We build greenhouse machines to order, one grower at a time. Tomato growers want a self-driving, air-assisted spray cart with a hose reel, so that nobody walks a row in the spray.

1. Forty a year. We are a sheet-metal and machine shop with two fitters, and we will not make moulds or press tools for it.
2. It runs on 51 mm heating pipes at 550 mm centres. The concrete path lies 25 mm below the tops of the pipes.
3. Rows are up to 110 m long. It goes out dry at 25 m/min or faster and sprays on the way back at a set speed from 15 to 55 m/min.
4. Spray and moving air must reach the leaves on both sides, from 0.5 to 1.7 m above the path. The air leaves the cart at 15 m/s or more.
5. A pump on the path supplies liquid at up to 20 bar. The nozzles need 5 bar.
6. It works an eight-hour shift. The path has 400 V three-phase 16 A sockets; draw no more than 2.9 kW.
7. At most 820 mm wide, 2.9 m long and 2.4 m high, and 350 kg ready to work.
8. One person moves it along the path to the next row, with a push of 200 N at most.
9. If the power fails in a row, one person can bring it out by hand.
10. Touching a person must stop it before it presses hard, whichever way it drives. An emergency stop must be in reach from the path.
11. IP44, in warm, wet air with crop chemicals. A liquid leak must not reach live parts.
12. The operator cleans the filter and sets the pressure without taking off a guard.

The designer's answer:

**Lines that lie still in the row**

I start with what the cart must carry. Drawing 2.9 kW for eight hours takes 23 kWh, about 190 kg of battery at 0.12 kWh/kg; a cable of 135 m weighs 37 kg. Twelve nozzles at 0.8 l/min use 9.6 l/min, so a 110 m row sprayed at 15 m/min needs 70 litres, against 35 kg for a filled hose. Liquid and power both come from the path.

Reels standing on the path would make the cart drag about 60 kg of line. At a friction of 0.5 that is 300 N before the cart moves itself. I put both reels on board, so the lines are laid down and picked up again. One behind the other they would add some 700 mm to a cart that is already 2,581 mm long, and break the 2.9 m limit. I stack them, with axes 598 and 1,332 mm up, and accept the higher centre of mass. With full reels, the six groups weighed below have their centres some 0.16, 0.75, 0.85, 0.98, 0.8 and 0.9 m up, which puts the whole cart's at 0.68 m. Raised 15 mm on lift wheels that stand 275 mm from the middle, it would tip sideways at a slope of 275/695, or about 22°. This is to be tilt-tested; any ballast adds mass.

Each drum has a 280 mm core and 180 mm between flanges. A self-reversing screw of 24 mm lead, chained 20 to 27 teeth from the hose reel, moves one carriage that guides both lines. It advances 17.8 mm a turn, just over the hose's 17 mm, and lays 8.8 turns a layer. Filled to a radius of 316 mm, the drum holds π(316² − 140²)/17 × 8.8, or about 130 m. A separate traverse motor would need end switches and would have to follow the reel; the screw cannot lose step. I buy it, because its crossing grooves need a rotary milling axis.

The outer turns lie at radii of 308 mm (hose) and 294 mm (cable). With full reels one rigid drive would therefore run the lines 5% apart, or 50 mm in each metre. Two torque-controlled motors would cure that with one more inverter. I use one 0.37 kW worm gearmotor and two winding clutches, set to 9 and 7 N·m, and accept lining wear. Together they take 16 of its 21 N·m. Through 19 to 34 teeth they hold 52 and 43 N on full reels, and 108 and 85 N at the cores.

**Pull, grip and changing rows**

The polyamide rollers have a 110 mm tread for the pipe and a 160 mm flange that runs on concrete. The 25 mm difference in radius is the drop to the path, so there is no step. A site with another drop needs a ramp.

My mass estimate is 111 (chassis) + 39 (tower) + 60 (reels) + 72 (lines) + 47 (blower and mast) + 73 (covers and controls) = 402 kg, and I size for that. The hardest pull comes at the far end with empty cores: 193 N of line tension plus 2% of 330 kg, 65 N, makes 258 N. The travel gearmotor gives 16 N·m at a 55 mm radius, 291 N. The driven axle then carries about 2 kN, so the grip needed is 0.13, which wet pipe may not always give. The distance encoder therefore sits on the idle axle, where wheelspin does not count.

With full reels each driven roller carries 1.3 kN, some 70 mm outside its bearing. That is 92 N·m on a 25 mm stainless axle, or 60 MPa, and 73 MPa at the sprocket's keyway before notch and chain pull. Fatigue strength there is not shown; it must be worked out before release, and may call for a thicker axle. The 205-size bearing unit carries 1.3 kN of its 14 kN dynamic rating.

The rollers cannot steer, and scuffing 4 kN sideways is beyond one person. Two frames with cross wheels swing down instead and raise the rollers 15 mm. The front pair carries about 74%, 2.9 kN, at most 185 mm from its pivot, just as the rollers lift. The actuator then pulls at 138 mm, so it needs 3.9 kN of its 6 kN.

**Air, liquid and switchgear**

The blower's 2,000 m³/h through twelve 57.3 mm bores gives 0.556/0.031 = 18 m/s. It enters the mast through an 80 × 160 mm opening at 43 m/s, so an even share between outlets is not certain. The outlets sit 10 mm above their nozzles.

In 130 m of 10 mm bore, 9.6 l/min flows at 2 m/s and loses roughly 7 bar. The pump must give 12 bar and a little for fittings, within the 20 bar rating. Liquid leaves the drum through the hollow reel shaft and a swivel; power leaves through a slip ring. At 6 A the cable drops about 10 V.

Switchgear stands above a sealed shelf and in front of a partition. Hoses rise behind that partition, under their own door. Leads from below pass the shelf only through two gasketed plug connectors, which are unplugged before the cabinet is lifted off. Filter, regulator and valves stand in an open niche in the right wall, over a lift-out drip tray.

**How it is made and put together**

Forty a year without tooling means laser-cut and folded sheet, sawn tube and welding. Chassis and tower are S235, powder coated: 2.5 mm deck, 4 mm beams, 5 mm tower plates. A portal of 50 × 25 mm tube stiffens the tower against side sway. Cabinet, mast and covers are 304, mostly 1 to 1.2 mm thick, since spray sits on them. Bends have an inside radius of one thickness, and flanges stop short of corners so that they fold freely. Rail rollers are turned PA6, the carriage milled aluminium, its follower bronze. Motors, bearings, chains, clutches, valves and switchgear are bought.

The fitters finish the chassis, bolt on the tower, and bring in the hose reel from behind, then the level wind, then the cable reel from above. Reel drive and blower follow; the cabinet is lowered over them and plugged in. Mast, lift frames and covers come last. Hand holes in the reel flanges reach the line joints, and slots and sliding shoes take up the chains.

**Against the brief**

1. Tooling: met; no part that we make needs a mould or press tool. Volume: not shown. Two fitters have at most 104/40 = 2.6 fitter-weeks for each cart, so the fitting time must be worked out.
2. Pipes and path: met, at 550 mm centres and a 25 mm drop.
3. Row and speed: met on reach, with 130 m of hose. Outward speed is set to 30 m/min, and the gearing allows 63 m/min homeward. Both speeds are missed within 3.5 m of the row's far end and 1.5 m of its near end, where the cart runs at 12 m/min. Will you accept that speed? At a set 55 m/min the leaves there would get 55/12, or 4.6 times, the dose, so the controller opens the valves there in bursts, one a second, or every 200 mm. Each lasts for the share that the cart's speed is of the set speed, here 12/55 or 0.22 s; how evenly these cover is to be tested. Grip on wet pipe is to be tested.
4. Spray and air: nozzles stand from 380 to 1,880 mm and the mean air speed is 18 m/s at the blower's rated flow. Whether the mast's resistance leaves the 1,670 m³/h that 15 m/s needs is to be worked out; coverage and the weakest outlet are to be tested.
5. Pressure: met on ratings, if the pump gives the 12 bar and more.
6. Shift and supply: mains feed covers the shift, but the wound cable gives off about 100 W at 6 A, and its temperature is still to be calculated. The motors total 2.24 kW at their shafts; the 2.9 kW input is to be measured.
7. Size: met, at 735 mm wide over screw heads, 2,581 mm long and about 2,180 mm high when lifted. Mass: missed, at an estimated 402 kg. At least 52 kg must go: cabinet and covers in coated aluminium, which costs more and whose coating must be tested with the crop chemicals, and the rest to be worked out.
8. Push: estimated at 170 N of the 200 N, or 4.3% of the weight, to be tested. If the wheels' plain bores take more, they need ball bearings.
9. Hand recovery: a latching brake release is reached through the left skirt, and its switch cuts travel torque. The push is to be tested. The reels do not wind without power, so the lines must be gathered in afterwards.
10. Contact: going out, the cart stops in 0.16 m within the bumper's 0.2 m of overtravel, if the driven axle finds a grip of about 0.15; this on wet pipe, and the force, are to be tested. If it slides, the outward speed must come down toward 25 m/min. The bumper spans all 735 mm, as one of 600 mm would leave the outer 67 mm on each side uncovered. Homeward it is missed, because the reel end has no bumper. Slowing to 12 m/min near the path only lessens that. Stopping from 55 m/min takes some 0.5 m, too much for such a bumper, so that end needs a safety scanner, tested among leaves, lines and spray mist. Stops in reach from the path: met. At the row's mouth they are on the chassis and the tower, with a third on the panel. Once the cart is deep in a row these are out of reach, so a fourth sits at the cable's plug, which stays on the path; it cuts the supply, which closes the brake.
11. IP44 and leaks: liquid and switchgear are kept apart; sealing is to be tested.
12. Filter and pressure: met, in the open niche.

The scanner and the lower mass are not yet in the model that follows. These two, the axle's fatigue sum, the tilt test and your answer on speed hold up its release.

design.py (build123d, millimetres) builds the pieces and their assembly, and ends with product, the parts list, where each made piece names the folder of its shop programs. Its other words: bodies: what moves as one, the first standing still; joins: how the copies of a body hold; joints: a tree, each at 0 in the pose drawn; loops: pins that close a linkage; couples: gears, screws, belts and cables; rolls: how it runs on the floor; cables: drawn only; order: each copy with the way it comes from, and how far; show: about six seconds of the product at work; along: threaded on before the wire is fixed; yearly: how many are made in a year; spec: the ratings, loads, sizes and flows of such a product; drives: what moves each axis; tools: tool points with their payload. Part 1 of 6:

FILE: design.py
"""Air-assisted greenhouse spraying robot for pipe rails, with a hose reel and a cable reel on one level wind."""

import math

from build123d import *


RIGHT, LEFT, BACK, FRONT, UP, DOWN = (1, 0, 0), (-1, 0, 0), (0, 1, 0), (0, -1, 0), (0, 0, 1), (0, 0, -1)
SIDES = (-1, 1)
CLEAR = {3: 3.4, 4: 4.5, 5: 5.5, 6: 6.6, 8: 9, 10: 11}  # clearance holes, ISO 273 medium
PITCH = {3: 0.5, 4: 0.7, 5: 0.8, 6: 1, 8: 1.25, 10: 1.5, 12: 1.75, 14: 2}
CLINCH_HOLE, SMALL_CLINCH_HOLE, STANDOFF_D = 6.4, 5.4, 7.1  # for M5 and M4 clinch nuts, and M5 standoffs
G14, G14_PITCH = 13.157, 1.337  # pipe thread G1/4, ISO 228
R38, R38_PITCH = 16.662, 1.337  # pipe thread R3/8 in Rp3/8, ISO 7-1: it seals on the thread
G12, G12_PITCH = 20.955, 1.814  # pipe thread G1/2, ISO 228
KEY_W, KEY_H, KEY_DEPTH, KEY_HUB = 8, 7, 4, 3.3  # parallel key 8 x 7, DIN 6885
PANEL_HOLE = 22.5  # for 22 mm operators, IEC 60947-5-1

# Chassis
CHASSIS_HALF = 363
CHASSIS_L = 2120
CORNER = 43
DECK_Z, SKIRT_Z = 240, 60
DECK_T, SKIRT_T, SIDE_SKIRT_T, BEAM_T = 2.5, 2, 1.5, 4
UNDER_DECK = DECK_Z - DECK_T
DECK_FLANGE, SKIRT_RETURN = 32, 118
SKIRT_END_SCREWS = [(y, z) for y in (105, CHASSIS_L - 105) for z in (90, 180)]
SKIRT_TOP_SCREWS = [(CHASSIS_L / 2 + k * 500, 222) for k in (-1, 0, 1)]
RECESS_HALF, RECESS_Z, RECESS_TOP, RECESS_DEPTH = 140, 138, 205, 52
RECESS_SCREWS = [(s * 159, 150) for s in SIDES]
CORNER_SLOT, CORNER_SLOT_Z = (24, 8), 138
TOGGLE_AT, ISOLATOR_AT, SOCKET_AT, RECESS_STOP_AT, EARTH_AT = (-108, 162), (-70, 174), (-20, 184), (36, 178), (-125, 190)
BEAM_X, BEAM_WAIST, BEAM_DEEP = 190, 135, 360  # outer face; underside between the axles; length of the deep ends
CROSS_Y, CROSS_SLOT_Z = (690, 900, 1400, 1790), 190
CROSS_SLOT, SIGNAL_Z = (290, 50), 203  # cable slot; the signal leads run above the power cables
BEAM_BONDS = [(150, 190), (200, 150), (560, 165), (730, 190)]  # an earth stud each for recess tray, incoming cable, tower and cabinet
BEAM_HOLE, BEAM_HOLES = 60, (260, 400, 810, 965, 1155, 1240, 1325, 1720, 1855, 1995)  # lightening
SKID_HALF, SKID_T, SKID_FRONT, SKID_BACK, SKID_R, SKID_EDGE = 245, 30, -27, 105, 120, 10  # takes the knock at the edge of the concrete path
SKID_SEAT_T, SKID_SINK = 6, (18, 8)
SKID_SCREWS = [(s * 140, y) for s in SIDES for y in (35, 85)]
EDGE_SCREWS, EDGE_Z, EDGE_SIZE = (-220, 220), 150, (735, 100, 300)  # foam bumper at the end that leads into the row, as wide as the robot over its screw heads
RAIL_GAUGE = 550  # heating pipes 51 mm across
SENSOR_Y, MARKER_Y, SENSOR_Z = (60, 2085), 330, 86  # the faces run 8.5 above the pipe; the rail sensors lead their axles by 140 and 165
LIFT_SENSOR_Y, LIFT_SENSOR_Z = (480, CHASSIS_L - 480), 162.5  # the faces stand 6.5 above the raised legs
SENSOR_PLACES = [(y, SENSOR_Z) for y in (*SENSOR_Y, MARKER_Y)] + [(y, LIFT_SENSOR_Z) for y in LIFT_SENSOR_Y]
DECK_GROMMETS = [(150, 542), (155, 576), (-170, 560)]  # the tower's mains cable, signal leads and earth

# Axles and rollers
AXLE_Y, AXLE_Z = (200, CHASSIS_L - 200), 80
AXLE_D, AXLE_HALF, AXLE_TAP = 25, 318, 22
AXLE_KEY_X, AXLE_KEY_L, SHORT_KEY_L = 280, 50, 25
TREAD_D, ROLLER_FLANGE_T, ROLLER_FLARE, ROLLER_L = 110, 20, 4, 92  # the washer seats on the axle's end, not on the plastic
ENCODER_SCREW = 55

# Lift wheels: two frames swing down, raise the rollers 15 off the path, and roll the robot sideways to the next row.
# Their legs reach outward, so that the wheels stand under the tower and under the blower
LIFT_PIVOT, LIFT_SWING, LIFT_T = (620, 205), 20, 6
LIFT_TUBE, LIFT_HALF, LIFT_TUBE_AT = 40, 300, (-35, -140)  # from the pivot, with the wheels up
LIFT_ARM_W, LIFT_BOSS, LIFT_ARM_X = 40, 58, BEAM_X + 1.5
GUSSET, GUSSET_TIP, GUSSET_Y = (55, 100), 8, 13  # it takes the wheels' knocks across the arm
LEG_L, LEG_RISE, LEG_CAP, LEG_VENT = 140, 12, 44, 3.2
TUBE_CAP, TUBE_CAP_T, TUBE_VENT_Z = 38, 2, -14
PIVOT_D, PIVOT_L, PIVOT_HOLE, PIVOT_BUSH = 16, 8, 10.2, 18
LIFT_WHEEL_X, LIFT_WHEEL_D, LIFT_WHEEL_W, LIFT_HUB_L, STUB_D, STUB_TAP = 275, 100, 37, 45, 15, 22
STUB_BACK = 5  # stands out behind the cap, for its weld
STUB_L = STUB_BACK + LIFT_T + LIFT_HUB_L + 1
PIN_D, PIN_L, PIN_HOLE, EYE, LUG_REACH = 10, 30, 10.2, 28, 38
ACTUATOR_L, ACTUATOR_STROKE, ACTUATOR_RISE = 270, 100, 6  # pin to pin, drawn in; it is run right out while the wheels are up
LIFT_STROKE, TOUCH_DOWN, ANCHOR_Z = 48, 36, 160
ROD_PIN = (LIFT_PIVOT[0] + LIFT_TUBE_AT[0] + LUG_REACH, LIFT_PIVOT[1] + LIFT_TUBE_AT[1])
ANCHOR_PIN = tuple(Vector(ROD_PIN) + Vector(ACTUATOR_L + ACTUATOR_STROKE, 0).rotate(Axis.Z, ACTUATOR_RISE))[:2]

# Bearing units: length, width, bolt spacing, bolt hole, flange, housing height, bore, inner ring's outside, its two ends, grub screw
UCFL205 = (130, 68, 99, 16, 14, 27, 25, 34, 1.7, 35.8, 6)
UCFL206 = (148, 80, 117, 16, 14, 31, 30, 40, 2.1, 40.2, 6)
STUD_D, STUD_HOLE = 14, 14.1  # the hole locates a bearing's stud, which is welded from behind
KFL001 = (63, 38, 48, 7, 5.5, 11.5, 12, 19, 1, 18, 4)
ENCODER = (80, 80, 2 * ENCODER_SCREW, 5.5, 2, 34, 25, 34, 2, 44, 6)

# Roller chains to ISO 606: pitch, roller, width between the plates, width over them, plate height, tooth width
CHAIN_08B = (12.7, 8.51, 7.75, 15, 11.8, 7.2)
CHAIN_06B = (9.525, 6.35, 5.72, 12, 8.2, 5.3)
PINION_TEETH, REEL_TEETH, TAKE_OFF_TEETH, SCREW_TEETH = 19, 34, 20, 27
TRAVEL_CHAIN_X, INNER_CHAIN_X, OUTER_CHAIN_X = 25, 86, 108
SPROCKET_L, SMALL_SPROCKET_L = 28, 20

# Gearmotors
GEARBOX_FOOT, GEARBOX_HOLES, WORM_OFFSET = 60, (80, 70), 50
MOTOR_SLIDE = (-3, 9)  # in the deck's slots, to tension the chains
TRAVEL_MOTOR = (-60, 613, UNDER_DECK - GEARBOX_FOOT)
REEL_MOTOR = (-10, 750, DECK_Z + GEARBOX_FOOT)
LEVER_AT, LEVER_SWING = (300, TRAVEL_MOTOR[2] - WORM_OFFSET), (20, 45)  # the brake's hand release, and its swing at the beam and at the skirt

# Tower
PLATE_T, PLATE_FRONT, TOWER_Z = 5, -94.5, 250
LEFT_PLATE_X, RIGHT_PLATE_X = -146, 126  # inner faces
LEFT_FOOT, RIGHT_FOOT, FOOT_Y = 73, 56, (10, 522)
FOOT_BOLTS = [(x, y) for x in (-204, 164) for y in (118, 500)]
COLUMN_Y, COLUMN_TOP, RAIL_Z, WEB_BACK = (150, 345), 1385, (850, 885), 560
PORTAL, PORTAL_TOP, PORTAL_Z = (50, 25), 1280, 971  # a tube outside each plate and one across, between the reels, take the side sway
PORTAL_Y = COLUMN_Y[0] + PORTAL[1] / 2
LEFT_POST_W, RIGHT_POST_W, LEFT_POST_TOP = 40, 62, 1135
POST_WINDOW_W, POST_WINDOWS = 32, [(410, 590), (640, 815), (910, 1030)]
CROSSBAR_X, CROSSBAR_TOP, CROSSBAR_H, CROSSBAR_T = (-160, 193), 1112, 30, 20
TIE_BAR, TIE_BARS = 20, [(-80, 268), (540, 1000)]
COVER_POSTS, COVER_POST_D = [(470, 362), (470, 1298)], 16
COVER_SCREW_X, COVER_SCREW_Z = (-163, 177), (362, 862)
BOND_SCREW, SLIP_RING_BOND = (-80, 845), (420, 1299)
STOP_X, STOP_FOOT_Y, STOP_TILT, STOP_T, STOP_CENTRE = 150, -84, 30, 4, 46
STOP_SCREWS = [(-20, -24), (20, 24)]
BRACKET_SCREWS = [(STOP_X + s * 16, PLATE_FRONT - CROSSBAR_T / 2) for s in SIDES]
TENSIONER_D, TENSIONERS, TAKE_UP = 40, [(-21.5, 868), (327.5, 1000)], (50, 80)  # on the slack runs; each takes up one pitch
TOOTH_SENSOR = (40, -56)  # from a reel's axis, on the pitch circle of its sprocket
TORQUE_ARM = 78
REAR_POST_Y, SHIELD_SCREW_Z, SHIELD_TOP, CLAMP_Z = 542, (362, 1100, 1260), 1336, (1200, 1040)

# Reels
REEL_Y, HOSE_Z, CABLE_Z = 268, 598, 1332
DRUM_X, DRUM_W, HOSE_FLANGE_T, CABLE_FLANGE_T = -124, 180, 2, 2.5
HAND_HOLE, HAND_HOLE_R = 90, 80  # reaches the joint inside a wound drum
HAND_COVER_D, HAND_COVER_T, HAND_SCREWS = 118, 1.5, [tuple(Vector(52, 0).rotate(Axis.Z, 120 * k))[:2] for k in range(3)]
HOSE_FLANGE_D, CABLE_FLANGE_D, RIM_W = 700, 680, 18
CORE_D, CORE_T, CORE_WINDOW = 280, 2, (100, 26)
SHAFT_D, SHAFT_BORE, SHAFT_X, SHAFT_TAP, SHAFT_KEY_X = 30, 16, (-192, 173), 17, 87
DRUM_MIDDLE = DRUM_X + DRUM_W / 2
STRIP_T, STRIP_LIP = 2, 3  # the rubber strip round the core's window
PORT_SEAT, PORT_FACE_D, PORT_D = 10, 22, 14  # the side port's spot face, from the shaft's axis, and its hole
WELD_SOCKET_D, WELD_SOCKET_L, WELD_SOCKET_TAP = 21.3, 26, 13  # Rp3/8, EN 10241
HOSE_D, HOSE_TURNS, HOSE_PACK_R = 17, 10, 308
CABLE_D, CABLE_TURNS, CABLE_PACK_R = 14, 12, 294
REEL_SENSORS = [(REEL_Y + TOOTH_SENSOR[0], z + TOOTH_SENSOR[1]) for z in (HOSE_Z, CABLE_Z)]

# Level wind
WIND_Y, WIND_Z = -24, 975
CHEEK_X = (LEFT_PLATE_X, 56)  # left faces
GUIDE_ROD_D, GUIDE_ROD_OFFSET, GUIDE_ROD_L = 18, 60, CHEEK_X[1] - CHEEK_X[0] - PLATE_T
GUIDE_ROD_PLAY = 0.08  # in the carriage's bushes, whose bores close to 18 as they are pressed in
GUIDE_ROD_GROUND = GUIDE_ROD_D - GUIDE_ROD_PLAY
TIE_ROD_D, TIE_ROD_Y, TIE_ROD_OFFSET, TIE_ROD_L = 10, -80, 90, RIGHT_PLATE_X - LEFT_PLATE_X
ROD_TAP = 16
SCREW_D, LEAD, GROOVE_W, SCREW_ROOT = 18, 24, 4, 11
TRAVERSE_START, TRAVERSE, CARRIAGE_X = -125, 156, -5  # where the two helices would meet
SCREW_BODY, JOURNAL_D, JOURNAL_ENDS = (-147, 62), 12, (-166, 112)
TURN_LEADS, TURN_STEP = (5, 12, 19), 20  # the end curve: the lead rises in steps of so many degrees from the point where the dog turns round
TURN_SHORT = sum(LEAD - lead for lead in TURN_LEADS) * TURN_STEP / 360
ROD_SCREW_HOLE = 6.2  # locates the guide rods
CARRIAGE_W, CARRIAGE_DEPTH, CARRIAGE_H, CARRIAGE_BORE = 30, 40, 180, 20
CARRIAGE_FRONT = WIND_Y - CARRIAGE_DEPTH / 2
BUSH_D, BUSH_L = 20, 12
KEEPERS, KEEPER_TAP = [(k * 8, s * (GUIDE_ROD_OFFSET - k * 14)) for s in SIDES for k in SIDES], 7  # small screws beside the bushes
PAD_SCREWS, PAD_START, PAD_L, PAD_TAP = (39, 80), 25, 105, 14
DOG_D, DOG_L, DOG_FACE, HELIX_ANGLE = 12, 38, 10, 28  # the shank's face stands so far from the screw's axis
BLADE_L, BLADE_W, BLADE_NOSE, BLADE_H, SADDLE_R, SADDLE_GAP = 11, 3, 0.6, 5, 10, 0.8  # the saddle clears the groove's root
DOG_BORE = 12.1
CAP_D, CAP_H, CAP_FLANGE_T, CAP_SCREWS = 22, 32, 4, 18
ARM_X, ARM_T, LUG_W = CARRIAGE_X - CARRIAGE_W / 2, 6, 24
ARM_ROOT = CARRIAGE_FRONT - PLATE_T
SPOOL_Y, SPOOL_Z, SPOOL_D, SPOOL_WAIST, SPOOL_L, SPOOL_BORE = -140, (739, 781), 38, 20, 47, 10.2
SLEEVE_D, SLEEVE_L, LINK_T = 10, 47.5, 4
LOOP_BOLT, LUG_END, LOOP_FOOT, LOOP_LEAN = (-132, 1221), (-113, 1184), (-103, 1194), 9
LOOP_D, LOOP_W, LOOP_LEG, LOOP_R, LOOP_SEAT = 10, 34, 325, 12, 3
LOOP_MIDDLE = CARRIAGE_X + DRUM_MIDDLE - (TRAVERSE_START + TRAVERSE / 2)  # its sweep is centred on the drum
LOOP_X = LOOP_MIDDLE - LOOP_W / 2
GUARD_X, GUARD_Y, GUARD_SCREWS = 95, -76.5, [(-58, WIND_Z + s * 30) for s in SIDES]

# Covers
COVER_T, COVER_HALF, COVER_Z = 1.2, 222, (248, 1462)
COVER_Y = (PLATE_FRONT - COVER_T, 596)
LEFT_COVER_EDGE, RIGHT_COVER_EDGE = -147, 131
LEDGE_Z, FACET_Y, FACET_FOOT_Z, HOOD_X = 1108, (52, 226), 1078, 66

# Cabinet
SKIN_T, DOOR_T, LAP = 1, 1.2, 15  # flanges of this width lap the walls, and are spot welded and sealed
CABINET_Y, CABINET_TOP = (640, 1890), 1342
LOWER_HALF, UPPER_HALF, SHOULDER_Z, CABINET_FOOT = 215, 155, (735, 757), 25
WALL_TOP = CABINET_TOP - 2 * SKIN_T
CABINET_SCREWS = [(s * 229, y) for s in SIDES for y in (680, 1265, 1850)]
SHELF_Z, PARTITION_Y = 762, 1440  # the switchgear is shut in above and in front of these; hoses rise behind the partition
SHELF_TABS, TAB_W = (-80, 80), 30
HATCH_Y, HATCH_Z, HATCH_LAP = (700, 1780), (300, 690), 25  # the left wall's opening
CLUTCH_HATCH_Y, VENT_HATCH_Y = (700, 1000), (1480, 1780)  # the right wall's, each side of the valves' niche
HATCH_SCREWS = {ends: [(y, z) for y in (ends[0] - 12, ends[1] + 12) for z in (320, 670)] for ends in (HATCH_Y, CLUTCH_HATCH_Y, VENT_HATCH_Y)}
HATCH_SCREWS[HATCH_Y] += [(sum(HATCH_Y) / 2, z) for z in (HATCH_Z[0] - 12, HATCH_Z[1] + 12)]
HATCHES = {-1: [HATCH_Y], 1: [CLUTCH_HATCH_Y, VENT_HATCH_Y]}
DOOR_Z, DOORWAY_Z = (775, 1312), (800, 1268)
DOOR_Y, DOORWAY_Y, REAR_DOOR_Y, REAR_DOORWAY_Y = (660, 1438), (705, 1415), (1442, 1810), (1462, 1790)
DOOR_EDGE_SCREWS, DOOR_FOLD = [(676, z) for z in (860, 1040, 1220)], 10  # they hold the front edge on its seal
DOOR_SCREWS, DOOR_EARTH = DOOR_EDGE_SCREWS + [(y, 1290) for y in (740, 980, 1630)], (760, 900)
HOOK_L, HOOKS_Y, SIDE_HOOK_Z = 280, (880, 1230, sum(REAR_DOORWAY_Y) / 2), 1100
SEAL_W, SEAL_T, DOOR_GAP = 10, 3, 2  # the door squeezes its foam by a third
SHELF_EARTH = (-60, 1400)
DECK_ENTRY, ENTRY_X, ENTRY_W = (965, 1345), -110, 44  # cable slot
DISTRIBUTOR_X, DISTRIBUTOR_Y, DISTRIBUTOR = -166, (1005, 1175, 1345), (30, 140, 20)  # the signal leads plug into these, behind the left screen
DISTRIBUTOR_PORTS, DISTRIBUTOR_TRUNK, DISTRIBUTOR_HOLES, DISTRIBUTOR_EAR = [20 * k for k in range(-2, 4)], -60, 154, 6  # M12, IEC 61076-2-101
DISTRIBUTOR_SCREWS = [(DISTRIBUTOR_X, y + s * DISTRIBUTOR_HOLES / 2) for y in DISTRIBUTOR_Y for s in SIDES]
PLUG_Y, PLUG, SOCKET_H, SOCKET_CUT, SOCKET_HOLES = (1100, 1250), (43, 120, 76), 28, (35, 112), (32, 130)  # power and signals; housing size 24B
SOCKET_SCREWS = [(ENTRY_X + s * SOCKET_HOLES[0] / 2, y + k * SOCKET_HOLES[1] / 2) for y in PLUG_Y for s in SIDES for k in SIDES]
PLUG_GLANDS, GLAND_H = [(9 if k % 2 else -9, 23 * k) for k in range(-2, 3)], 20  # M16, staggered for the spanner
GROMMET_HOLE = 25
HOSE_GROMMET = (185, HOSE_Z)
BOX_ENTRY, STOP_ENTRY = 20, 12  # an M20 gland for the control cable, and M12 glands for the stop circuit
BOX_LEAD, STOP_LEAD, RESET_LEAD = [(x, 1235) for x in (0, 45, -45)]
AERIAL_HOLE, AERIAL_GROMMET = (20, 1240), 10
BRIDGE, BRIDGE_HALF, BRIDGE_Y, BULKHEAD_X, BULKHEAD_HOLE = 40, 128, 1790, 108, 18.5
BRIDGE_BOLTS = [(12 + k * 52, BRIDGE_Y) for k in (-1, 0, 1)]
GAUGE_AT, GAUGE_Z = (58, 1748), 1438

# Controls
BOX_W, BOX_H, BOX_DEPTH, BOX_FRONT, BOX_Z, PANEL_T = 225, 285, 110, 1180, 1566, 3
PANEL_SCREWS = [(s * 104, k * 135) for s in SIDES for k in (-1, 0, 1)]
DISPLAY_AT, DISPLAY_CUT, PANEL_STOP_AT = (-38, 98), (99, 63), (67, 95)
BUTTONS = {"Black selector": [(-67, 31)], "Green button": [(0, 31)], "White button": [(67, 31)], "Black button": [(0, -27), (0, -105)], "White selector": [(-40, -66), (40, -66)]}
POST, POST_X, POST_TOP, POST_SCREW_Z = 25, 100, 1690, (1470, 1660)
POST_PLATE_W = 95
GEAR_PLATE_X, GEAR_PLATE_Y, GEAR_PLATE_Z, GEAR_PLATE_T = -143, (720, 1400), (870, 1250), 4
GEAR_PLATE_SCREWS = [(y, z) for y in (735, 1385) for z in (885, 1235)]
GEAR_FACE = GEAR_PLATE_X + GEAR_PLATE_T
DIN_Y, DIN_Z = (725, 1245), (960, 1160)  # top-hat rails 35 x 7.5, IEC 60715
DIN_SCREW_END, DIN_SCREW_PITCH, DIN_SCREW_COUNT = 8, 168, 4  # along each rail
DIN_HOLES = [DIN_SCREW_END + k * DIN_SCREW_PITCH for k in range(DIN_SCREW_COUNT)]
DIN_SCREWS = [(DIN_Y[0] + along, z) for z in DIN_Z for along in DIN_HOLES]
BOARD_AT, BOARD_W, BOARD_H, BOARD_T, BOARD_LIFT = (1325, 1060), 100, 80, 1.6, 10
BOARD_HOLES = [(s * 45, k * 35) for s in SIDES for k in SIDES]
BOARD_SUPPLY, BOARD_INPUTS, BOARD_OUTPUTS = (-44, -14), (22, 34), (20, -34)  # terminals
EARTH_STUD = (1325, 920)
RESISTOR_AT, RESISTOR, RESISTOR_TAB, RESISTOR_TAB_T, RESISTOR_PITCH = (1325, 1170), (115, 40, 20), 15, 2, 102  # braking resistor of the travel's inverter
RESISTOR_SCREWS = [(RESISTOR_AT[0] + s * RESISTOR_PITCH / 2, RESISTOR_AT[1]) for s in SIDES]
# Switchgear: rail, middle along it, width, height, depth
SWITCHGEAR = {"Inverter": (0, (776, 858), 72, 144, 130), "Terminal strip": (0, (1000,), 180, 56, 48), "Blower contactor": (0, (1120,), 45, 120, 90),
              "Lift contactor": (0, (1171,), 45, 86, 90), "Lift relay": (0, (1217,), 36, 86, 70),
              "Residual current breaker": (1, (776,), 72, 86, 76), "Circuit breaker": (1, (845,), 54, 86, 76), "Safety contactor": (1, (901,), 45, 86, 90),
              "Power supply": (1, (968,), 65, 124, 127), "Circuit protector": (1, (1027,), 36, 86, 90), "Safety relay": (1, (1073,), 45, 98, 112), "Controller": (1, (1166,), 130, 90, 85)}

# Blower and valve bank
BLOWER_Y, BLOWER_Z, SCROLL_X, SCROLL_R, OUTLET_H = 1600, 480, (-112, -32), 235, 160
BUFFER_H, BUFFERS = 20, [(x, BLOWER_Y + s * 115) for x in (-135, 130) for s in SIDES]
GASKET_T, GASKET_SQUEEZE, OUTLET_LIP = 10, 3, 10
VALVE_X, VALVE_Z, VALVE_Y, VALVE_PITCH = 130, 490, 1130, 60
VALVE_WEB_X, NICHE_Y, NICHE_Z, NICHE_T = 100, (1035, 1415), (290, 620), 1.2  # filter and regulator stand outside, in a niche of the right wall
NICHE_EDGE, NICHE_SILL, NICHE_DRAIN, DRIP_TRAY = 8, 15, (30, 8), (110, 350, 40)
NICHE_HOSES, NICHE_LEADS = [(VALVE_X, VALVE_Y + k * VALVE_PITCH) for k in (2, 3)], [(VALVE_Y + k * VALVE_PITCH, 595) for k in (0, 2.5)]
VALVE_SCREWS = [(VALVE_Y + k * VALVE_PITCH, VALVE_Z + s * 16) for k in (0, 3) for s in SIDES]

# Mast
MAST_HALF, MAST_Y, MAST_FOOT_T = 125, (CABINET_Y[1], 2030), 3
MAST_JOINT, MAST_GAP, MAST_TOP = 1686, 4, 2060
UPPER_MAST_HALF, UPPER_MAST_BACK, LIP, LIP_ANGLE = MAST_HALF + 0.4, MAST_Y[1] + 1, 12, 20  # it slides over the sleeve with play, led in by lips
MAST_BOLTS = [(s * 148, y) for s in SIDES for y in (1915, 2010)]
STAY_X, STAY_Z, EAR_W, EAR_H = 141, (1275, 1315), 27, 64  # ears that tie the mast to the cabinet, screwed from behind
MAST_STAYS = [(s * STAY_X, z) for s in SIDES for z in STAY_Z]
BAND_H, SLEEVE_T, SLEEVE_TOP = 50, 2, 1745
BAND_SCREWS, UPPER_SCREWS = [(s * x, z) for s in SIDES for x, z in ((45, 1674), (108, 1646))], [(s * x, z) for s in SIDES for x, z in ((45, 1704), (108, 1732))]
BAND_SIDE, UPPER_SIDE = [(1925, 1670), (1995, 1646)], [(1925, 1710), (1995, 1732)]
NOZZLE_Z, NOZZLE_RISE = [380 + 300 * k for k in range(6)], 30
OUTLET_Y, OUTLET_D, OUTLET_WALL, OUTLET_L, OUTLET_HOLE = 1975, 60.3, 1.5, 70, (74, 55)
MAST_DRAIN, MAST_DRAIN_D, DECK_DRAIN_D = (-60, OUTLET_Y), 10, 30  # the deck's hole is the wider, so that the drops fall free
OUTLET_MITRE, OUTLET_TURN, AIR_Z = 40, 40, [z + 10 for z in NOZZLE_Z]  # each jet blows up and back, and crosses its nozzle's axis 140 out from the mast
RISER_X, RISER_Y, RISER_Z, RISER_D, RISER_WALL, RISER_HOLE, FEED_Z = 90, 2050, (340, 1920), 20, 1.5, 7, 1730
CLIP_Z, CLIP_SCREW, FEED_X = (530, 1130, 1620), 21, 150
FIN_Y, FIN_BASE, FIN_TOP, FIN_H = 1910, 116, 34, 66
AERIAL_AT = (63, 1935)
WIRE_D, WIRE_X, WIRE_Y, WIRE_APEX, WIRE_R, WIRE_FOOT = 6, 138, 1915, (1790, 2162), 12, 1995
BRACKET_Z = (2000, 2046)


# ---------------------------------------------------------------- helpers

def facing(point, way=UP, turn=0):
    """A place whose own z points along way."""
    return Location(Plane(point, x_dir=BACK if way[0] else RIGHT, z_dir=way)) * Rot(0, 0, turn)


def side_plane(x):
    return Plane.YZ.offset(x)


def front_plane(y):
    """Sketches on it have x and z, and are extruded toward the front."""
    return Plane.XZ.offset(-y)


def level(z):
    return Plane.XY.offset(z)


def span(u0, u1, v0, v1, radius=0, mode=Mode.ADD):
    """A rectangle between two pairs of limits, in the open sketch."""
    with Locations(((u0 + u1) / 2, (v0 + v1) / 2)):
        if radius:
            RectangleRounded(abs(u1 - u0), abs(v1 - v0), radius, mode=mode)
        else:
            Rectangle(abs(u1 - u0), abs(v1 - v0), mode=mode)


def pierce(d, points):
    """Round holes in the open sketch."""
    with Locations(*points):
        Circle(d / 2, mode=Mode.SUBTRACT)


def slot(a, b, width, mode=Mode.SUBTRACT):
    """A slot between two centres, in the open sketch."""
    with Locations(((a[0] + b[0]) / 2, (a[1] + b[1]) / 2)):
        SlotCenterToCenter(math.dist(a, b), width, math.degrees(math.atan2(b[1] - a[1], b[0] - a[0])), mode=mode)


def barrel(d, length, point=(0, 0, 0), way=UP, mode=Mode.ADD):
    """A cylinder that starts at point, in the open part."""
    with Locations(facing(point, way)):
        Cylinder(d / 2, length, align=(Align.CENTER, Align.CENTER, Align.MIN), mode=mode)


def drill(d, depth, way, points):
    """Holes that start at the points and run along way, in the open part."""
    with Locations(*[facing(p, way) for p in points]):
        Cylinder(d / 2, depth, align=(Align.CENTER, Align.CENTER, Align.MIN), mode=Mode.SUBTRACT)


def drill_blind(d, depth, way, points):
    """Blind tapped holes, with the core hole and drill point that lie under the thread."""
    core = d - PITCH[d]
    drill(d, depth, way, points)
    drill(core, depth + 3 * PITCH[d], way, points)
    with Locations(*[facing(p, way) * Pos(0, 0, depth + 3 * PITCH[d]) for p in points]):
        Cone(core / 2, 0, 0.3 * core, align=(Align.CENTER, Align.CENTER, Align.MIN), mode=Mode.SUBTRACT)


def block(x0, x1, y0, y1, z0, z1, mode=Mode.ADD):
    with Locations(((x0 + x1) / 2, (y0 + y1) / 2, (z0 + z1) / 2)):
        Box(abs(x1 - x0), abs(y1 - y0), abs(z1 - z0), mode=mode)


def hexagon(flats, z0, z1, mode=Mode.ADD):
    with BuildSketch(level(z0)) as section:
        RegularPolygon(flats / 2, 6, major_radius=False)
    extrude(section.sketch, z1 - z0, mode=mode)


def outline(*corners):
    """A polygon; a third number rounds that corner."""
    with BuildSketch() as shape:
        Polygon(*[c[:2] for c in corners], align=None)
        for c in corners:
            if len(c) == 3:
                fillet(shape.vertices().sort_by_distance((c[0], c[1], 0))[0], c[2])
    return shape.sketch


def folded(t, *points):
    """The section of a sheet that lies to the left of the line through the points, bent at a radius of one thickness."""
    line = [Vector(p) for p in points]
    ways = [(b - a).normalized() for a, b in zip(line, line[1:])]
    lefts = [Vector(-w.Y, w.X) for w in ways]
    far = [p + (a + b) * (t / (1 + a.dot(b))) for p, a, b in zip(line, [lefts[0], *lefts], [*lefts, lefts[-1]])]
    turns = [a.cross(b).Z > 0 for a, b in zip(ways, ways[1:])]
    near = [(p.X, p.Y, 2 * t if left else t) for p, left in zip(line[1:], turns)]
    back = [(p.X, p.Y, t if left else 2 * t) for p, left in zip(far[1:], turns)]
    return outline(points[0], *near, points[-1], (far[-1].X, far[-1].Y), *back[::-1], (far[0].X, far[0].Y))


def side_flanges(y, way, *stretches):
    """Folds both sides of an upright sheet in the open part back from its outer face at y, along way; each stretch is (half width, z0, z1)."""
    t = SKIN_T
    for half, z0, z1 in stretches:
        for s in SIDES:
            block(s * (half - 3 * t), s * (half + 5), y, y + way * t, z0 - t, z1 + t, Mode.SUBTRACT)
            extrude(level(z0) * folded(t, *[(s * (half - 3 * t), y), (s * half, y), (s * half, y + way * LAP)][::s * way]), z1 - z0, dir=UP)


def spin(*profile):
    """Revolves a profile of (radius, z) about z, in the open part."""
    revolve(Plane.XZ * outline(*profile), Axis.Z)


def keyway(d, middle, length):
    """A closed keyway on the +x side of a shaft along z, in the open part."""
    with BuildSketch(side_plane(d / 2 - KEY_DEPTH)) as seat:
        with Locations((0, middle)):
            SlotOverall(length, KEY_W, rotation=90)
    extrude(seat.sketch, KEY_H, mode=Mode.SUBTRACT)


def feet(motor):
    return [(motor[0] + s * GEARBOX_HOLES[1] / 2, motor[1] + k * GEARBOX_HOLES[0] / 2) for s in SIDES for k in SIDES]


# ---------------------------------------------------------------- chassis

def make_deck():
    edge, start = CHASSIS_HALF - 3 * DECK_T, SKIRT_RETURN + 2 * DECK_T
    nose = CHASSIS_HALF - CORNER
    with BuildPart() as deck:
        with BuildSketch(level(UNDER_DECK)):
            Polygon((-nose, 0), (nose, 0), (CHASSIS_HALF, CORNER), (CHASSIS_HALF, CHASSIS_L - CORNER), (nose, CHASSIS_L), (-nose, CHASSIS_L),
                    (-CHASSIS_HALF, CHASSIS_L - CORNER), (-CHASSIS_HALF, CORNER), align=None)
            for s in SIDES:  # room for the flanges and their reliefs
                span(s * edge, s * CHASSIS_HALF, SKIRT_RETURN, CHASSIS_L - SKIRT_RETURN, mode=Mode.SUBTRACT)
            pierce(CLEAR[10], FOOT_BOLTS)
            pierce(CLEAR[8], MAST_BOLTS + BUFFERS)
            pierce(DECK_DRAIN_D, [MAST_DRAIN])
            pierce(SMALL_CLINCH_HOLE, DISTRIBUTOR_SCREWS)
            pierce(CLINCH_HOLE, CABINET_SCREWS)
            for x, y in feet(TRAVEL_MOTOR) + feet(REEL_MOTOR):  # slots tension the chains
                slot((x, y + MOTOR_SLIDE[0]), (x, y + MOTOR_SLIDE[1]), CLEAR[8])
            slot((ENTRY_X, DECK_ENTRY[0]), (ENTRY_X, DECK_ENTRY[1]), ENTRY_W)
            pierce(GROMMET_HOLE, DECK_GROMMETS)
        extrude(amount=DECK_T)
        with BuildSketch(front_plane(CHASSIS_L - start)):
            add(folded(DECK_T, (CHASSIS_HALF, DECK_Z - DECK_FLANGE), (CHASSIS_HALF, DECK_Z), (edge, DECK_Z)))
            mirror(about=Plane.YZ)
        extrude(amount=CHASSIS_L - 2 * start)
        drill(CLINCH_HOLE, 2 * CHASSIS_HALF, RIGHT, [(-CHASSIS_HALF, y, z) for y, z in SKIRT_TOP_SCREWS])
    return deck.part


def end_skirt():
    nose = CHASSIS_HALF - CORNER
    with BuildPart() as skirt:
        with BuildSketch(level(SKIRT_Z)):
            add(folded(DECK_T, (-CHASSIS_HALF, SKIRT_RETURN), (-CHASSIS_HALF, CORNER), (-nose, 0), (nose, 0), (CHASSIS_HALF, CORNER), (CHASSIS_HALF, SKIRT_RETURN)))
        extrude(amount=UNDER_DECK - SKIRT_Z)
        drill(CLINCH_HOLE, 2 * CHASSIS_HALF, RIGHT, [(-CHASSIS_HALF, y, z) for y, z in SKIRT_END_SCREWS[:2]])
    return skirt.part


def make_front_skirt():
    with BuildPart() as skirt:
        add(end_skirt())
        with BuildSketch(front_plane(DECK_T)):
            span(-RECESS_HALF, RECESS_HALF, RECESS_Z, RECESS_TOP, 2)
        extrude(amount=DECK_T, mode=Mode.SUBTRACT)
        drill(CLEAR[5], DECK_T, BACK, [(x, 0, z) for x, z in RECESS_SCREWS])
        with BuildSketch(*[Plane((s * (CHASSIS_HALF - CORNER / 2), CORNER / 2, CORNER_SLOT_Z), (1, s, 0), (s, -1, 0)) for s in SIDES]):
            SlotOverall(*CORNER_SLOT)
        extrude(amount=-DECK_T, mode=Mode.SUBTRACT)
    return skirt.part


def make_rear_skirt():
    with BuildPart() as skirt:
        add(end_skirt())
        drill(CLEAR[6], DECK_T, BACK, [(x, 0, EDGE_Z) for x in EDGE_SCREWS])
        drill(12.5, DECK_T, BACK, [(0, 0, EDGE_Z)])
    return skirt.part


def make_side_skirt():
    with BuildPart() as skirt:
        with BuildSketch(Plane.YZ):
            span(CORNER + 2, CHASSIS_L - CORNER - 2, SKIRT_Z, DECK_Z, 2)
            pierce(CLEAR[5], SKIRT_END_SCREWS + SKIRT_TOP_SCREWS)
            pierce(19, [(y, AXLE_Z) for y in AXLE_Y])  # a socket reaches the roller bolts
        extrude(amount=SIDE_SKIRT_T)
    return skirt.part


def lever_way(swing):
    """The ends of the brake lever's way: its swing, wherever the motor stands in its slots."""
    return [(LEVER_AT[0] + y, LEVER_AT[1]) for y in (MOTOR_SLIDE[0], MOTOR_SLIDE[1] + swing)]


def make_left_skirt():  # with a hand hole for the brake's release lever
    with BuildPart() as skirt:
        add(make_side_skirt())
        with BuildSketch(Plane.YZ):
            slot(*lever_way(LEVER_SWING[1]), 70, Mode.ADD)
        extrude(amount=SIDE_SKIRT_T, mode=Mode.SUBTRACT)
    return skirt.part


def make_recess_tray():
    t, floor = SKIRT_T, RECESS_Z - SKIRT_T
    half, back, low, top = RECESS_HALF + t, RECESS_DEPTH + t, RECESS_Z + 2 * SKIRT_T, RECESS_TOP + 12
    with BuildPart() as tray:
        with BuildSketch(level(low)):
            add(folded(t, (half + 30, DECK_T + t), (half, DECK_T + t), (half, back), (-half, back), (-half, DECK_T + t), (-half - 30, DECK_T + t)))
        extrude(amount=top - low)
        with BuildSketch(side_plane(3 * t - half)):  # the floor is folded forward from the back wall
            add(folded(t, (DECK_T + 0.5, floor), (back, floor), (back, low)))
        extrude(amount=2 * half - 6 * t)
        drill(CLINCH_HOLE, t, BACK, [(x, DECK_T, z) for x, z in RECESS_SCREWS])
        drill(PANEL_HOLE, t, BACK, [(x, RECESS_DEPTH, z) for x, z in (ISOLATOR_AT, SOCKET_AT, RECESS_STOP_AT)])
        drill(12.2, t, BACK, [(TOGGLE_AT[0], RECESS_DEPTH, TOGGLE_AT[1])])
        drill(CLINCH_HOLE, t, BACK, [(EARTH_AT[0], RECESS_DEPTH, EARTH_AT[1])])
    return tray.part


def make_beam():
    near, far = DECK_T, CHASSIS_L - DECK_T
    with BuildPart() as beam:
        with BuildSketch(Plane.YZ):
            add(outline((near, SKIRT_Z), (BEAM_DEEP, SKIRT_Z, 20), (BEAM_DEEP + 75, BEAM_WAIST, 20), (CHASSIS_L - BEAM_DEEP - 75, BEAM_WAIST, 20),
                        (CHASSIS_L - BEAM_DEEP, SKIRT_Z, 20), (far, SKIRT_Z), (far, UNDER_DECK), (near, UNDER_DECK)))
            for y in AXLE_Y:  # the axles go in from below
                slot((y, AXLE_Z), (y, 0), 40)
            pierce(GROMMET_HOLE, [(y, SIGNAL_Z) for y, _ in SENSOR_PLACES])
            pierce(BEAM_HOLE, [(y, (BEAM_WAIST + UNDER_DECK) / 2) for y in BEAM_HOLES])
            pierce(PIVOT_HOLE, [(y, LIFT_PIVOT[1]) for y in (LIFT_PIVOT[0], CHASSIS_L - LIFT_PIVOT[0])])
            slot(*lever_way(LEVER_SWING[0]), 14)
            pierce(STUD_HOLE, [(y + s * UCFL205[2] / 2, AXLE_Z) for y in AXLE_Y for s in SIDES])
            pierce(CLEAR[6], BEAM_BONDS)
            pierce(5, [(AXLE_Y[1], AXLE_Z + ENCODER_SCREW)])
        extrude(amount=BEAM_T)
    return beam.part


def make_cross_plate():
    half = BEAM_X - BEAM_T
    with BuildPart() as plate:
        with BuildSketch(Plane.XZ):
            span(-half, half, BEAM_WAIST, UNDER_DECK)
            slot(*[(s * CROSS_SLOT[0] / 2, CROSS_SLOT_Z) for s in SIDES], CROSS_SLOT[1])
        extrude(amount=BEAM_T)
    return plate.part


def make_skid_seat():  # welded from above only
    half = BEAM_X - BEAM_T
    with BuildPart() as seat:
        with BuildSketch():
            span(-half, half, 20, 100)
            span(-110, 110, 38, 82, 15, Mode.SUBTRACT)  # lightening
            pierce(6, SKID_SCREWS)
        extrude(amount=SKID_SEAT_T)
    return seat.part


def make_sensor_bracket():
    reach = RAIL_GAUGE / 2 - BEAM_X
    with BuildPart() as bracket:
        with BuildSketch():
            add(outline((0, -25), (reach + 25, -25, 15), (reach + 25, 25, 15), (0, 25)))
            pierce(18, [(reach, 0)])
        extrude(amount=BEAM_T)
    return bracket.part


def make_skid():
    with BuildPart() as skid:
        with BuildSketch():
            add(outline((-SKID_HALF, SKID_FRONT, SKID_R), (SKID_HALF, SKID_FRONT, SKID_R), (SKID_HALF, SKID_BACK, SKID_EDGE + 1), (-SKID_HALF, SKID_BACK, SKID_EDGE + 1)))
        extrude(amount=SKID_T)
        fillet(skid.edges().group_by(Axis.Z)[-1], SKID_EDGE)
        drill(CLEAR[6], SKID_T, UP, [(x, y, 0) for x, y in SKID_SCREWS])
        drill(*SKID_SINK, UP, [(x, y, 0) for x, y in SKID_SCREWS])
    return skid.part


AXLE_KEYWAYS = [(-AXLE_KEY_X, AXLE_KEY_L), (TRAVEL_CHAIN_X - 10, SHORT_KEY_L), (AXLE_KEY_X, AXLE_KEY_L)]


def make_axle():
    with BuildPart() as axle:
        Cylinder(AXLE_D / 2, 2 * AXLE_HALF)
        chamfer(axle.edges().filter_by(GeomType.CIRCLE), 1)
        for middle, length in AXLE_KEYWAYS:
            keyway(AXLE_D, middle, length)
        drill_blind(8, AXLE_TAP, DOWN, [(0, 0, AXLE_HALF)])
        drill_blind(8, AXLE_TAP, UP, [(0, 0, -AXLE_HALF)])
    return axle.part


ROLLER_BORE = AXLE_D + 0.05


def make_rail_roller():  # the tread runs on the pipe, the flange on concrete
    with BuildPart() as roller:
        spin((ROLLER_BORE / 2, 0), (AXLE_Z - 2, 0), (AXLE_Z, 2), (AXLE_Z, ROLLER_FLANGE_T - 2), (AXLE_Z - 2, ROLLER_FLANGE_T), (TREAD_D / 2, ROLLER_FLANGE_T + ROLLER_FLARE),
             (TREAD_D / 2, ROLLER_L - 2), (TREAD_D / 2 - 2, ROLLER_L), (ROLLER_BORE / 2 + 1, ROLLER_L), (ROLLER_BORE / 2, ROLLER_L - 1))
        block(0, AXLE_D / 2 + KEY_HUB, -KEY_W / 2, KEY_W / 2, 0, ROLLER_L, Mode.SUBTRACT)
    return roller.part


# ---------------------------------------------------------------- lift wheels

ANCHOR_L = 2 * (BEAM_X - BEAM_T)


def make_lift_tube():
    return box_tube(LIFT_TUBE, 2 * LIFT_HALF)


def make_tube_cap():  # welded all round, it keeps the tube's end square under the leg
    with BuildPart() as cap:
        with BuildSketch(Plane.YZ):
            RectangleRounded(TUBE_CAP, TUBE_CAP, 2)
            pierce(LEG_VENT, [(0, TUBE_VENT_Z)])  # vent for welding, and drain
        extrude(amount=TUBE_CAP_T)
    return cap.part


def make_lift_arm():
    (y, z), side = LIFT_TUBE_AT, LIFT_BOSS / 2
    edge = Vector(y, z).normalized().rotate(Axis.Z, 90) * (LIFT_ARM_W / 2)
    with BuildPart() as arm:
        with BuildSketch(Plane.YZ):
            Circle(LIFT_ARM_W / 2)
            add(outline((-edge.X, -edge.Y), (y - side, z + side), (y - side, z - side, 10), (y + side, z - side, 10), (y + side, z), (edge.X, edge.Y)))
            with Locations(LIFT_TUBE_AT):
                RectangleRounded(LIFT_TUBE + 0.4, LIFT_TUBE + 0.4, 2, mode=Mode.SUBTRACT)
            pierce(PIVOT_BUSH, [(0, 0)])
        extrude(amount=LIFT_T)
    return arm.part


def make_lift_gusset():  # stands on the tube, outside the arm
    (foot, height), tip = GUSSET, GUSSET_TIP
    with BuildPart() as gusset:
        with BuildSketch(Plane.XZ):
            Polygon((tip, 0), (foot, 0), (foot, tip), (tip, height), (0, height), (0, tip), align=None)
        extrude(amount=BEAM_T / 2, both=True)
    return gusset.part


LEG_MITRES = (LEG_RISE, LEG_RISE - LIFT_SWING)  # it butts on the tube, and holds its stub axle level when the wheel is down


def make_lift_leg():
    with BuildPart() as leg:
        add(Pos(0, 0, -LIFT_TUBE) * box_tube(LIFT_TUBE, LEG_L + 2 * LIFT_TUBE))
        for z, mitre, keep in zip((0, LEG_L), LEG_MITRES, (Keep.TOP, Keep.BOTTOM)):
            split(bisect_by=Plane(Location((0, 0, z), (0, -mitre, 0))), keep=keep)
        drill(LEG_VENT, 3, RIGHT, [(-LIFT_TUBE / 2, 0, LEG_L / 2)])  # vent for welding
    return leg.part


def make_leg_cap():
    with BuildPart() as cap:
        with BuildSketch():
            RectangleRounded(LEG_CAP, LEG_CAP, 4)
            pierce(STUB_D + 0.2, [(0, 0)])
        extrude(amount=LIFT_T)
    return cap.part


def make_lift_lug():  # straddles the tube, and takes the actuator's rod
    half, side = LIFT_TUBE / 2, LIFT_BOSS / 2
    with BuildPart() as lug:
        with BuildSketch(Plane.YZ):
            add(outline((0, -side, 3), (half, -side, 5), (LUG_REACH + 7, -12), (LUG_REACH + 7, 12), (half, side, 5), (0, side, 3)))
            with Locations((LUG_REACH, 0)):
                Circle(EYE / 2)
            span(-half, half, -half - 0.2, half + 0.2, 2, Mode.SUBTRACT)
            pierce(PIN_HOLE, [(LUG_REACH, 0)])
        extrude(amount=LIFT_T / 2, both=True)
    return lug.part


def make_stub_axle():  # goes through the leg's cap, and is welded behind it
    with BuildPart() as stub:
        barrel(STUB_D, STUB_L)
        chamfer(stub.edges().filter_by(GeomType.CIRCLE), 0.5)
        drill_blind(8, STUB_TAP, DOWN, [(0, 0, STUB_L)])
    return stub.part


def make_pivot_sleeve():  # its bolt clamps it to the beam
    with BuildPart() as sleeve:
        barrel(PIVOT_D, PIVOT_L)
        chamfer(sleeve.edges().group_by(Axis.Z)[-1], 0.3)
        drill(PIVOT_HOLE, PIVOT_L, UP, [(0, 0, 0)])
    return sleeve.part


def make_anchor_tube():  # from beam to beam
    with BuildPart() as tube:
        add(box_tube(LIFT_TUBE, ANCHOR_L))
        drill(3.2, 3, BACK, [(0, -LIFT_TUBE / 2, ANCHOR_L / 4)])  # vent for welding
    return tube.part


def make_anchor_plate():  # takes both actuators
    pins = [(s * (CHASSIS_L / 2 - ANCHOR_PIN[0]), ANCHOR_PIN[1] - ANCHOR_Z) for s in SIDES]
    half, side = LIFT_TUBE / 2, LIFT_BOSS / 2
    with BuildPart() as plate:
        with BuildSketch(Plane.YZ):
            add(outline((pins[0][0] - 10, pins[0][1]), (pins[1][0] + 10, pins[1][1]), (side, 10, 3), (-side, 10, 3)))
            slot(*pins, EYE, Mode.ADD)
            span(-half - 0.2, half + 0.2, -half, half, 2, Mode.SUBTRACT)
            pierce(PIN_HOLE, pins)
        extrude(amount=LIFT_T / 2, both=True)
    return plate.part

# ---------------------------------------------------------------- tower

TIE_RODS = [(TIE_ROD_Y, WIND_Z + s * TIE_ROD_OFFSET) for s in SIDES]


def tower_web(post_back, post_top):
    """A front post and a column for the bearings, tied by a sill and a rail; the reel shafts go into the two open slots."""
    (c0, c1), f1, sill = COLUMN_Y, WEB_BACK, TOWER_Z + 32
    with BuildSketch() as web:
        add(outline((PLATE_FRONT, TOWER_Z), (f1, TOWER_Z), (f1, 385, 20), (c1, 385, 20), (c1, 980, 20), (f1, 980, 20), (f1, 1320, 20), (c1, 1320, 20), (c1, COLUMN_TOP, 10),
                    (c0 + 55, COLUMN_TOP, 10), (c0, PORTAL_TOP + 5, 10), (c0, RAIL_Z[1], 20), (post_back, RAIL_Z[1], 10), (post_back, post_top, 3), (PLATE_FRONT, post_top)))
        span(post_back, c0, sill, RAIL_Z[0], 20, Mode.SUBTRACT)
        span(c1, f1 - 35, 1020, 1278, 20, Mode.SUBTRACT)
        span(c1, f1 - 35, sill, 340, 20, Mode.SUBTRACT)
        for z0, z1 in ((sill + 30, 500), (700, 930), (1030, 1225)):
            span(c0 + 35, c1 - 45, z0, z1, 20, Mode.SUBTRACT)
        slot((REEL_Y, HOSE_Z), (f1, HOSE_Z), 45)
        slot((REEL_Y, CABLE_Z), (REEL_Y, COLUMN_TOP + 45), 45)
        pierce(CLEAR[6], TIE_RODS)
        pierce(STUD_HOLE, [p for s in SIDES for p in ((REEL_Y, HOSE_Z + s * UCFL206[2] / 2), (REEL_Y + s * UCFL206[2] / 2, CABLE_Z))])
    return web.sketch


def make_left_plate():
    with BuildPart() as plate:
        with BuildSketch(side_plane(-PLATE_T)):
            add(tower_web(-66, LEFT_POST_TOP))
            pierce(CLEAR[6], [(TIE_ROD_Y, WIND_Z)])
            pierce(6, [BOND_SCREW])
        extrude(amount=PLATE_T)
        with BuildSketch(front_plane(FOOT_Y[1])):
            add(folded(PLATE_T, (-LEFT_FOOT, DECK_Z), (0, DECK_Z), (0, TOWER_Z + PLATE_T)))
        extrude(amount=FOOT_Y[1] - FOOT_Y[0])
        drill(CLEAR[10], PLATE_T, UP, [(x - LEFT_PLATE_X, y, DECK_Z) for x, y in FOOT_BOLTS[:2]])
    return plate.part


def make_right_plate():
    with BuildPart() as plate:
        with BuildSketch(Plane.YZ):
            add(tower_web(-45, CROSSBAR_TOP))
            pierce(CLEAR[5], GUARD_SCREWS)
            pierce(6, [(REEL_Y - TORQUE_ARM, HOSE_Z), (REEL_Y, CABLE_Z - TORQUE_ARM), SLIP_RING_BOND])
            pierce(18, REEL_SENSORS)
            pierce(CLEAR[5], [(REAR_POST_Y, z) for z in SHIELD_SCREW_Z])
            pierce(5, [(REAR_POST_Y, z) for z in CLAMP_Z])
            for (y, z), reach in zip(TENSIONERS, TAKE_UP):
                slot((y - 3, z), (y + reach, z), CLEAR[8])
        extrude(amount=PLATE_T)
        with BuildSketch(front_plane(FOOT_Y[1])):
            add(folded(PLATE_T, (0, TOWER_Z + PLATE_T), (0, DECK_Z), (RIGHT_FOOT, DECK_Z)))
        extrude(amount=FOOT_Y[1] - FOOT_Y[0])
        drill(CLEAR[10], PLATE_T, UP, [(x - RIGHT_PLATE_X, y, DECK_Z) for x, y in FOOT_BOLTS[2:]])
    return plate.part


def front_post(x0, x1, top, screw_x, windows=()):
    with BuildPart() as post:
        with BuildSketch(Plane.XZ):
            span(x0, x1, TOWER_Z, top)
            pierce(6, [(screw_x, z) for z in COVER_SCREW_Z])
            for ends in windows:  # lightening, behind the cover
                slot(*[((x0 + x1) / 2, z) for z in ends], POST_WINDOW_W)
        extrude(amount=PLATE_T)
    return post.part


def make_left_post():
    return front_post(LEFT_PLATE_X - PLATE_T - LEFT_POST_W, LEFT_PLATE_X - PLATE_T, LEFT_POST_TOP, COVER_SCREW_X[0])


def make_right_post():
    return front_post(RIGHT_PLATE_X + PLATE_T, RIGHT_PLATE_X + PLATE_T + RIGHT_POST_W, CROSSBAR_TOP, COVER_SCREW_X[1], POST_WINDOWS)


CROSSBAR_TAP, CROSSBAR_TAPS = 10, [(0, CROSSBAR_H / 2, x - CROSSBAR_X[0]) for x, _ in BRACKET_SCREWS]


def make_crossbar():
    with BuildPart() as bar:
        with BuildSketch():
            Rectangle(CROSSBAR_T, CROSSBAR_H)
        extrude(amount=CROSSBAR_X[1] - CROSSBAR_X[0])
        drill_blind(5, CROSSBAR_TAP, FRONT, CROSSBAR_TAPS)
    return bar.part


def box_tube(size, length, height=None):
    with BuildPart() as tube:
        with BuildSketch():
            RectangleRounded(size, height or size, 3)
            RectangleRounded(size - 4, (height or size) - 4, 1, mode=Mode.SUBTRACT)
        extrude(amount=length)
    return tube.part


def make_portal_column():
    return box_tube(PORTAL[0], PORTAL_TOP - TOWER_Z, PORTAL[1])


def make_portal_beam():
    with BuildPart() as beam:
        add(box_tube(PORTAL[0], TIE_ROD_L, PORTAL[1]))
        drill(3.2, 3, BACK, [(0, -PORTAL[1] / 2, TIE_ROD_L / 2)])  # vent for welding
    return beam.part


def make_tie_bar():
    with BuildPart() as bar:
        add(box_tube(TIE_BAR, TIE_ROD_L))
        drill(3.2, 3, BACK, [(0, -TIE_BAR / 2, TIE_ROD_L / 2)])  # vent for welding
    return bar.part


LEFT_STAND = COVER_HALF - COVER_T + LEFT_PLATE_X - PLATE_T
RIGHT_STAND = COVER_HALF - COVER_T - RIGHT_PLATE_X - PLATE_T


def cover_stand(length):
    with BuildPart() as stand:
        barrel(COVER_POST_D, length)
        chamfer(stand.edges().group_by(Axis.Z)[-1], 1)
        drill_blind(6, ROD_TAP, DOWN, [(0, 0, length)])
    return stand.part


def make_left_stand():
    return cover_stand(LEFT_STAND)


def make_right_stand():
    return cover_stand(RIGHT_STAND)


STOP_SEAT = Pos(STOP_X, STOP_FOOT_Y, CROSSBAR_TOP) * Rot(STOP_TILT, 0, 0) * Pos(0, STOP_CENTRE, STOP_T)


def make_stop_bracket():
    slope = Vector(0, 86).rotate(Axis.Z, STOP_TILT - 90)
    with BuildPart() as bracket:
        with BuildSketch(side_plane(-38)):
            add(folded(STOP_T, (-28, 0), (0, 0), (slope.X, slope.Y)))
        extrude(amount=76)
        with Locations(Rot(STOP_TILT, 0, 0) * Pos(0, STOP_CENTRE)):
            drill(4, STOP_T, UP, [(x, y, 0) for x, y in STOP_SCREWS])
        drill(CLEAR[5], STOP_T, UP, [(x - STOP_X, y - STOP_FOOT_Y, 0) for x, y in BRACKET_SCREWS])
    return bracket.part


TENSIONER_L = 27


def make_chain_tensioner():  # the chain's plates slide on it
    with BuildPart() as shoe:
        barrel(TENSIONER_D, TENSIONER_L)
        chamfer(shoe.edges().group_by(Axis.Z)[-1], 1)
        drill(8, TENSIONER_L, UP, [(0, 0, 0)])
    return shoe.part


# ---------------------------------------------------------------- reels

def reel_flange(d, t):
    with BuildPart() as flange:
        with BuildSketch():
            Circle(d / 2)
            pierce(SHAFT_D + 0.4, [(0, 0)])
            pierce(HAND_HOLE, [(HAND_HOLE_R, 0)])
            pierce(SMALL_CLINCH_HOLE, [(HAND_HOLE_R + u, v) for u, v in HAND_SCREWS])
        extrude(amount=t)
    return flange.part


def make_hose_flange():
    return reel_flange(HOSE_FLANGE_D, HOSE_FLANGE_T)


def make_cable_flange():
    return reel_flange(CABLE_FLANGE_D, CABLE_FLANGE_T)


def make_hand_cover():  # shuts a flange's hand hole
    with BuildPart() as cover:
        with BuildSketch():
            Circle(HAND_COVER_D / 2)
            pierce(CLEAR[4], HAND_SCREWS)
        extrude(amount=HAND_COVER_T)
    return cover.part


def make_reel_rim():
    with BuildPart() as rim:
        with BuildSketch():
            Circle(HOSE_FLANGE_D / 2 + HOSE_FLANGE_T)
            pierce(HOSE_FLANGE_D, [(0, 0)])
        extrude(amount=RIM_W)
    return rim.part


def core_window(inside, outside, grow, mode=Mode.ADD):
    """The core's window between two radii, wider all round by grow, in the open part."""
    half = math.degrees((CORE_WINDOW[0] + 2 * grow) / (CORE_D - CORE_T))
    with BuildSketch(Plane.XZ.rotated((0, 0, -half))) as section:
        span(inside, outside, (DRUM_W - CORE_WINDOW[1]) / 2 - grow, (DRUM_W + CORE_WINDOW[1]) / 2 + grow)
    revolve(section.sketch, Axis.Z, 2 * half, mode=mode)


def make_reel_core():
    with BuildPart() as core:
        with BuildSketch():
            Circle(CORE_D / 2)
            pierce(CORE_D - 2 * CORE_T, [(0, 0)])
        extrude(amount=DRUM_W)
        core_window(CORE_D / 2 - 5, CORE_D / 2 + 5, 0, Mode.SUBTRACT)  # the line goes in to the shaft at a flat angle
    return core.part
